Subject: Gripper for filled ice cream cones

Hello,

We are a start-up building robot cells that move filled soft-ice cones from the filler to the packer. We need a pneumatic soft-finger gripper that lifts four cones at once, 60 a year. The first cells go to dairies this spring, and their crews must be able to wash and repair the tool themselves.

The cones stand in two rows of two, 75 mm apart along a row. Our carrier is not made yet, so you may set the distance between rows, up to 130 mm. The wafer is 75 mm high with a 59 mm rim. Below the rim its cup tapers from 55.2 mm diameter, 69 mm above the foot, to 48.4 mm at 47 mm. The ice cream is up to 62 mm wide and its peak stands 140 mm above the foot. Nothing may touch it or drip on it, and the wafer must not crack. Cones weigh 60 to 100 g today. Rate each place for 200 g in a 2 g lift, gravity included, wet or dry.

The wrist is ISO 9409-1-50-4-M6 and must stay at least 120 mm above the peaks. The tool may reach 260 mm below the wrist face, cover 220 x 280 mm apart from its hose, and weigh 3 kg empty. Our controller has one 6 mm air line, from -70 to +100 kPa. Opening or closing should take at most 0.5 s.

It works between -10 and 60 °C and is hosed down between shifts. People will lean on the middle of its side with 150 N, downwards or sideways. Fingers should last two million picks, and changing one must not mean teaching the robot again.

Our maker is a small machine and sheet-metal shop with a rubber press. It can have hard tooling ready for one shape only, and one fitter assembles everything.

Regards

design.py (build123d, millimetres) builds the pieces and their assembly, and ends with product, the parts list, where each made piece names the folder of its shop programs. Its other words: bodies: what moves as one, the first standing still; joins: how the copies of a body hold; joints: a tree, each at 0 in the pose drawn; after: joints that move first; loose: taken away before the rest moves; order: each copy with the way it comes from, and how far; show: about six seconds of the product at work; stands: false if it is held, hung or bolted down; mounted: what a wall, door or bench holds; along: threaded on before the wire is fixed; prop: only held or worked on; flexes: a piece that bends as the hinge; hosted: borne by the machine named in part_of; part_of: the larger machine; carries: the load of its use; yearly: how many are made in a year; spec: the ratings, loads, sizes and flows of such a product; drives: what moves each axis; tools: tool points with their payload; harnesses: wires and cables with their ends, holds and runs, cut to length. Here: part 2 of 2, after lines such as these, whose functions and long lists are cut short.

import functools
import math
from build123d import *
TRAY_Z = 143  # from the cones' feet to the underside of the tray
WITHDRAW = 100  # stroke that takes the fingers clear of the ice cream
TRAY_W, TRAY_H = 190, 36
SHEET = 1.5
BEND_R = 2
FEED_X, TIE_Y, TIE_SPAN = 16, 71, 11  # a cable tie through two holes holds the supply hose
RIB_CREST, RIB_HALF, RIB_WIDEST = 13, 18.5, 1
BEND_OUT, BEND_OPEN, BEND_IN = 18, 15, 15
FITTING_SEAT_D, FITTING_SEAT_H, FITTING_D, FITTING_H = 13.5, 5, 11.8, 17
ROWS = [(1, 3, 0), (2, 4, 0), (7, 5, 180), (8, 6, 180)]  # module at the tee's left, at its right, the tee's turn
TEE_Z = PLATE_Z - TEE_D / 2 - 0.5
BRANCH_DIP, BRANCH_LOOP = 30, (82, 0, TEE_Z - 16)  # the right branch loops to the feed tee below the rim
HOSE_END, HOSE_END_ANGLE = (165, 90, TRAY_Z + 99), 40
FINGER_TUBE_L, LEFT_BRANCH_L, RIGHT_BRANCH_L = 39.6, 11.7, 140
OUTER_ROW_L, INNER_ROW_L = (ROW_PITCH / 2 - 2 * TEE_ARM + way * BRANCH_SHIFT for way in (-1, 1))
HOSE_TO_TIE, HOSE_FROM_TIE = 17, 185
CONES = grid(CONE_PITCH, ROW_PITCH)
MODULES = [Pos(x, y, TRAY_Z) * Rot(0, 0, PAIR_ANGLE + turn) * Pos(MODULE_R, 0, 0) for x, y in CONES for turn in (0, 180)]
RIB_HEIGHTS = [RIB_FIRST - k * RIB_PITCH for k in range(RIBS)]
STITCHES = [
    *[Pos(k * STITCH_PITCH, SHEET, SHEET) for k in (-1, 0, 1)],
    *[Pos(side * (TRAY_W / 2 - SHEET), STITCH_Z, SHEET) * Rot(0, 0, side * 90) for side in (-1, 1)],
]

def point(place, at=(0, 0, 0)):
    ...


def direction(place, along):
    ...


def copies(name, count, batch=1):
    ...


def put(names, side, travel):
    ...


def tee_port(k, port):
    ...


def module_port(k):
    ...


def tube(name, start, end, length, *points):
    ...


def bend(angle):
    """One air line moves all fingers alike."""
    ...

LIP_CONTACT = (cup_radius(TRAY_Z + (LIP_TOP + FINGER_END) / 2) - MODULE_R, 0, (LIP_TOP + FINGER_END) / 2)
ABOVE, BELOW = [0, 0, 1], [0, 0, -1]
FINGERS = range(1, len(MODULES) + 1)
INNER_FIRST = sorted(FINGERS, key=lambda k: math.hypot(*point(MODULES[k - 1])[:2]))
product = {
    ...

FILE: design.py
    # At an assumed friction of 0.8 on the cup's taper a pair holds 7.2 N at 80 kPa and 8.9 N at 100 kPa; wet, at 0.4, 4.2 and 5.2 N.
    # The rated 0.2 kg asks 3.9 N at 2 g, and a cone that slips 4.5 mm comes to lie with its rim on the lips.
    # A pair's rating is listed on one of its two fingers
    "tools": [{"on": f"Finger-{k}", "at": point(MODULES[k - 1], LIP_CONTACT), "payload_kg": 0.2} for k in FINGERS[::2]],
    # The weight of the tray with its fingers and cones at 2 g
    "carries": [{"on": ["Tray-1"], "newtons": 50}, {"on": ["Tray-1"], "newtons": 50, "way": [1, 0, 0]}],
    # Supply: one 6 x 4 air line, -70 to +100 kPa, from a controller in its own cabinet; it reaches all eight
    # bellows through seven tees. The tool has no electric rail, sensor or board; the cell's stop acts on the controller,
    # which also holds the valves, the vacuum's setting and a relief at 110 kPa.
    "harnesses": [
        *[tube(f"Finger tube {k}", tee_port(row, port), module_port(k), FINGER_TUBE_L) for row, (a, b, _) in enumerate(ROWS, 1) for k, port in ((a, "left"), (b, "right"))],
        *[tube(f"Row tube {row}", tee_port(row, "branch"), tee_port(k, port), length)
          for row, k, port, length in ((1, 5, "right", OUTER_ROW_L), (2, 6, "right", INNER_ROW_L), (3, 5, "left", INNER_ROW_L), (4, 6, "left", OUTER_ROW_L))],
        tube("Left branch tube", tee_port(6, "branch"), tee_port(7, "left"), LEFT_BRANCH_L),
        tube("Right branch tube", tee_port(5, "branch"), tee_port(7, "right"), RIGHT_BRANCH_L, list(BRANCH_LOOP)),
        {
            # It goes on along the robot's arm to the controller
            **tube("Supply hose", tee_port(7, "branch"), {"by": "open", "at": HOSE_END, "out": direction(Rot(0, -HOSE_END_ANGLE, 0), (-1, 0, 0))}, HOSE_TO_TIE, "tie", HOSE_FROM_TIE),
            "holds": {"tie": {"tie": "Adapter plate-1", "at": [FEED_X, TIE_Y, TEE_Z], "along": [0, 1, 0], "after": "Plate screw, thread lock-4"}},
        },
    ],
    "order": [
        {"put": ["Tray-1"]},
        put(copies("Weld stud", 4), ABOVE, 40),
        put(["End wall-1", "Drain wall-1"], ABOVE, 40),
        *[put(copies("Weld bead", len(STITCHES), k), [0, side, 0], 20) for k, side in ((1, -1), (2, 1))],
        *[step for k in INNER_FIRST for step in (
            {"group": f"module {k}", "steps": [
                {"put": [f"Collar-{k}"]},
                put(f"Finger-{k}", BELOW, 15),  # its root flange is pinched and worked through the collar
                put(f"Ported cap-{k}", ABOVE, 15),
                put(copies("Cap screw, thread lock", 4, k), ABOVE, 10),
                put(f"O-ring-{k}", ABOVE, 10),
            ]},
            put(f"@module {k}", BELOW, 120),
            put(copies("Sealing washer", 2, k), ABOVE, 45),
            put(copies("Module screw, thread lock", 2, k), ABOVE, 45),
            put(f"Air fitting-{k}", ABOVE, 45),
        )],
        put(copies("Standoff", 4), ABOVE, 40),
        put(copies("Tee", 7), ABOVE, 30),  # tees and tubes are joined on the bench and go in as one tree, which hangs on its tubes
        {"group": "mount", "steps": [
            {"put": ["Robot flange-1"]},
            put("Wrist pin-1", BELOW, 20),
            put("Shaft-1", BELOW, 10),
            put("Shaft screw, thread lock-2", ABOVE, 30),
            put("Shaft clamp-1", BELOW, 75),
            put(copies("Clamp screw, thread lock", 2), BELOW, 30),
            put("Pinch screw, thread lock-1", [-1, 0, 0], 45),
            put("Adapter plate-1", BELOW, 10),
            put("Shaft screw, thread lock-1", BELOW, 20),
            put(copies("Wrist screw, thread lock", 4), BELOW, 100),
        ]},
        put("@mount", ABOVE, 20),  # the mount is bolted to the robot first, and the tray goes up into its seats
        put(copies("Plate screw, thread lock", 4), ABOVE, 20),
        # The cones are no part of the tool: they are picked up with the fingers open
        *[step for k in range(1, len(CONES) + 1) for step in (
            {"group": f"cone {k}", "steps": [{"put": [f"Wafer cone-{k}"]}, put(f"Ice cream-{k}", ABOVE, 10)]},
            put(f"@cone {k}", BELOW, WITHDRAW),
        )],
    ],
    "show": [
        {"move": bend(-BEND_OPEN), "seconds": 0.7},
        {"move": {"set down": WITHDRAW}, "seconds": 1.3},
        {"move": bend(BEND_IN), "seconds": 0.8},
        {"move": bend(-BEND_OPEN), "seconds": 0.8},
        {"move": {"set down": 0}, "seconds": 1.5},
        {"move": bend(0), "seconds": 0.9},  # the cups stop the lips here, and the pressure turns into grip
    ],
    "spec": {
        "grams": 2300,
        "mates": [["Robot flange-1", "PCD 50"]],
        "use": "wet",  # washed down between shifts
        "celsius": [-10, 60],
        # A hand leans on the tray's rim, or pushes it aside
        "loads": [{"on": "Tray-1", "newtons": 150, "way": way, "at": [TRAY_W / 2, 0, z]} for way, z in ((BELOW, TRAY_Z + TRAY_H), ([-1, 0, 0], TRAY_Z + BEND_R + SHEET))],
        "flows": [{"of": "air", "bar": 1, "in": point(m, (0, 0, FITTING_H - 2)), "out": point(m, (RIB_CREST / 2, 0, RIB_HEIGHTS[-1])), "bore": 2} for m in MODULES],
    },
}
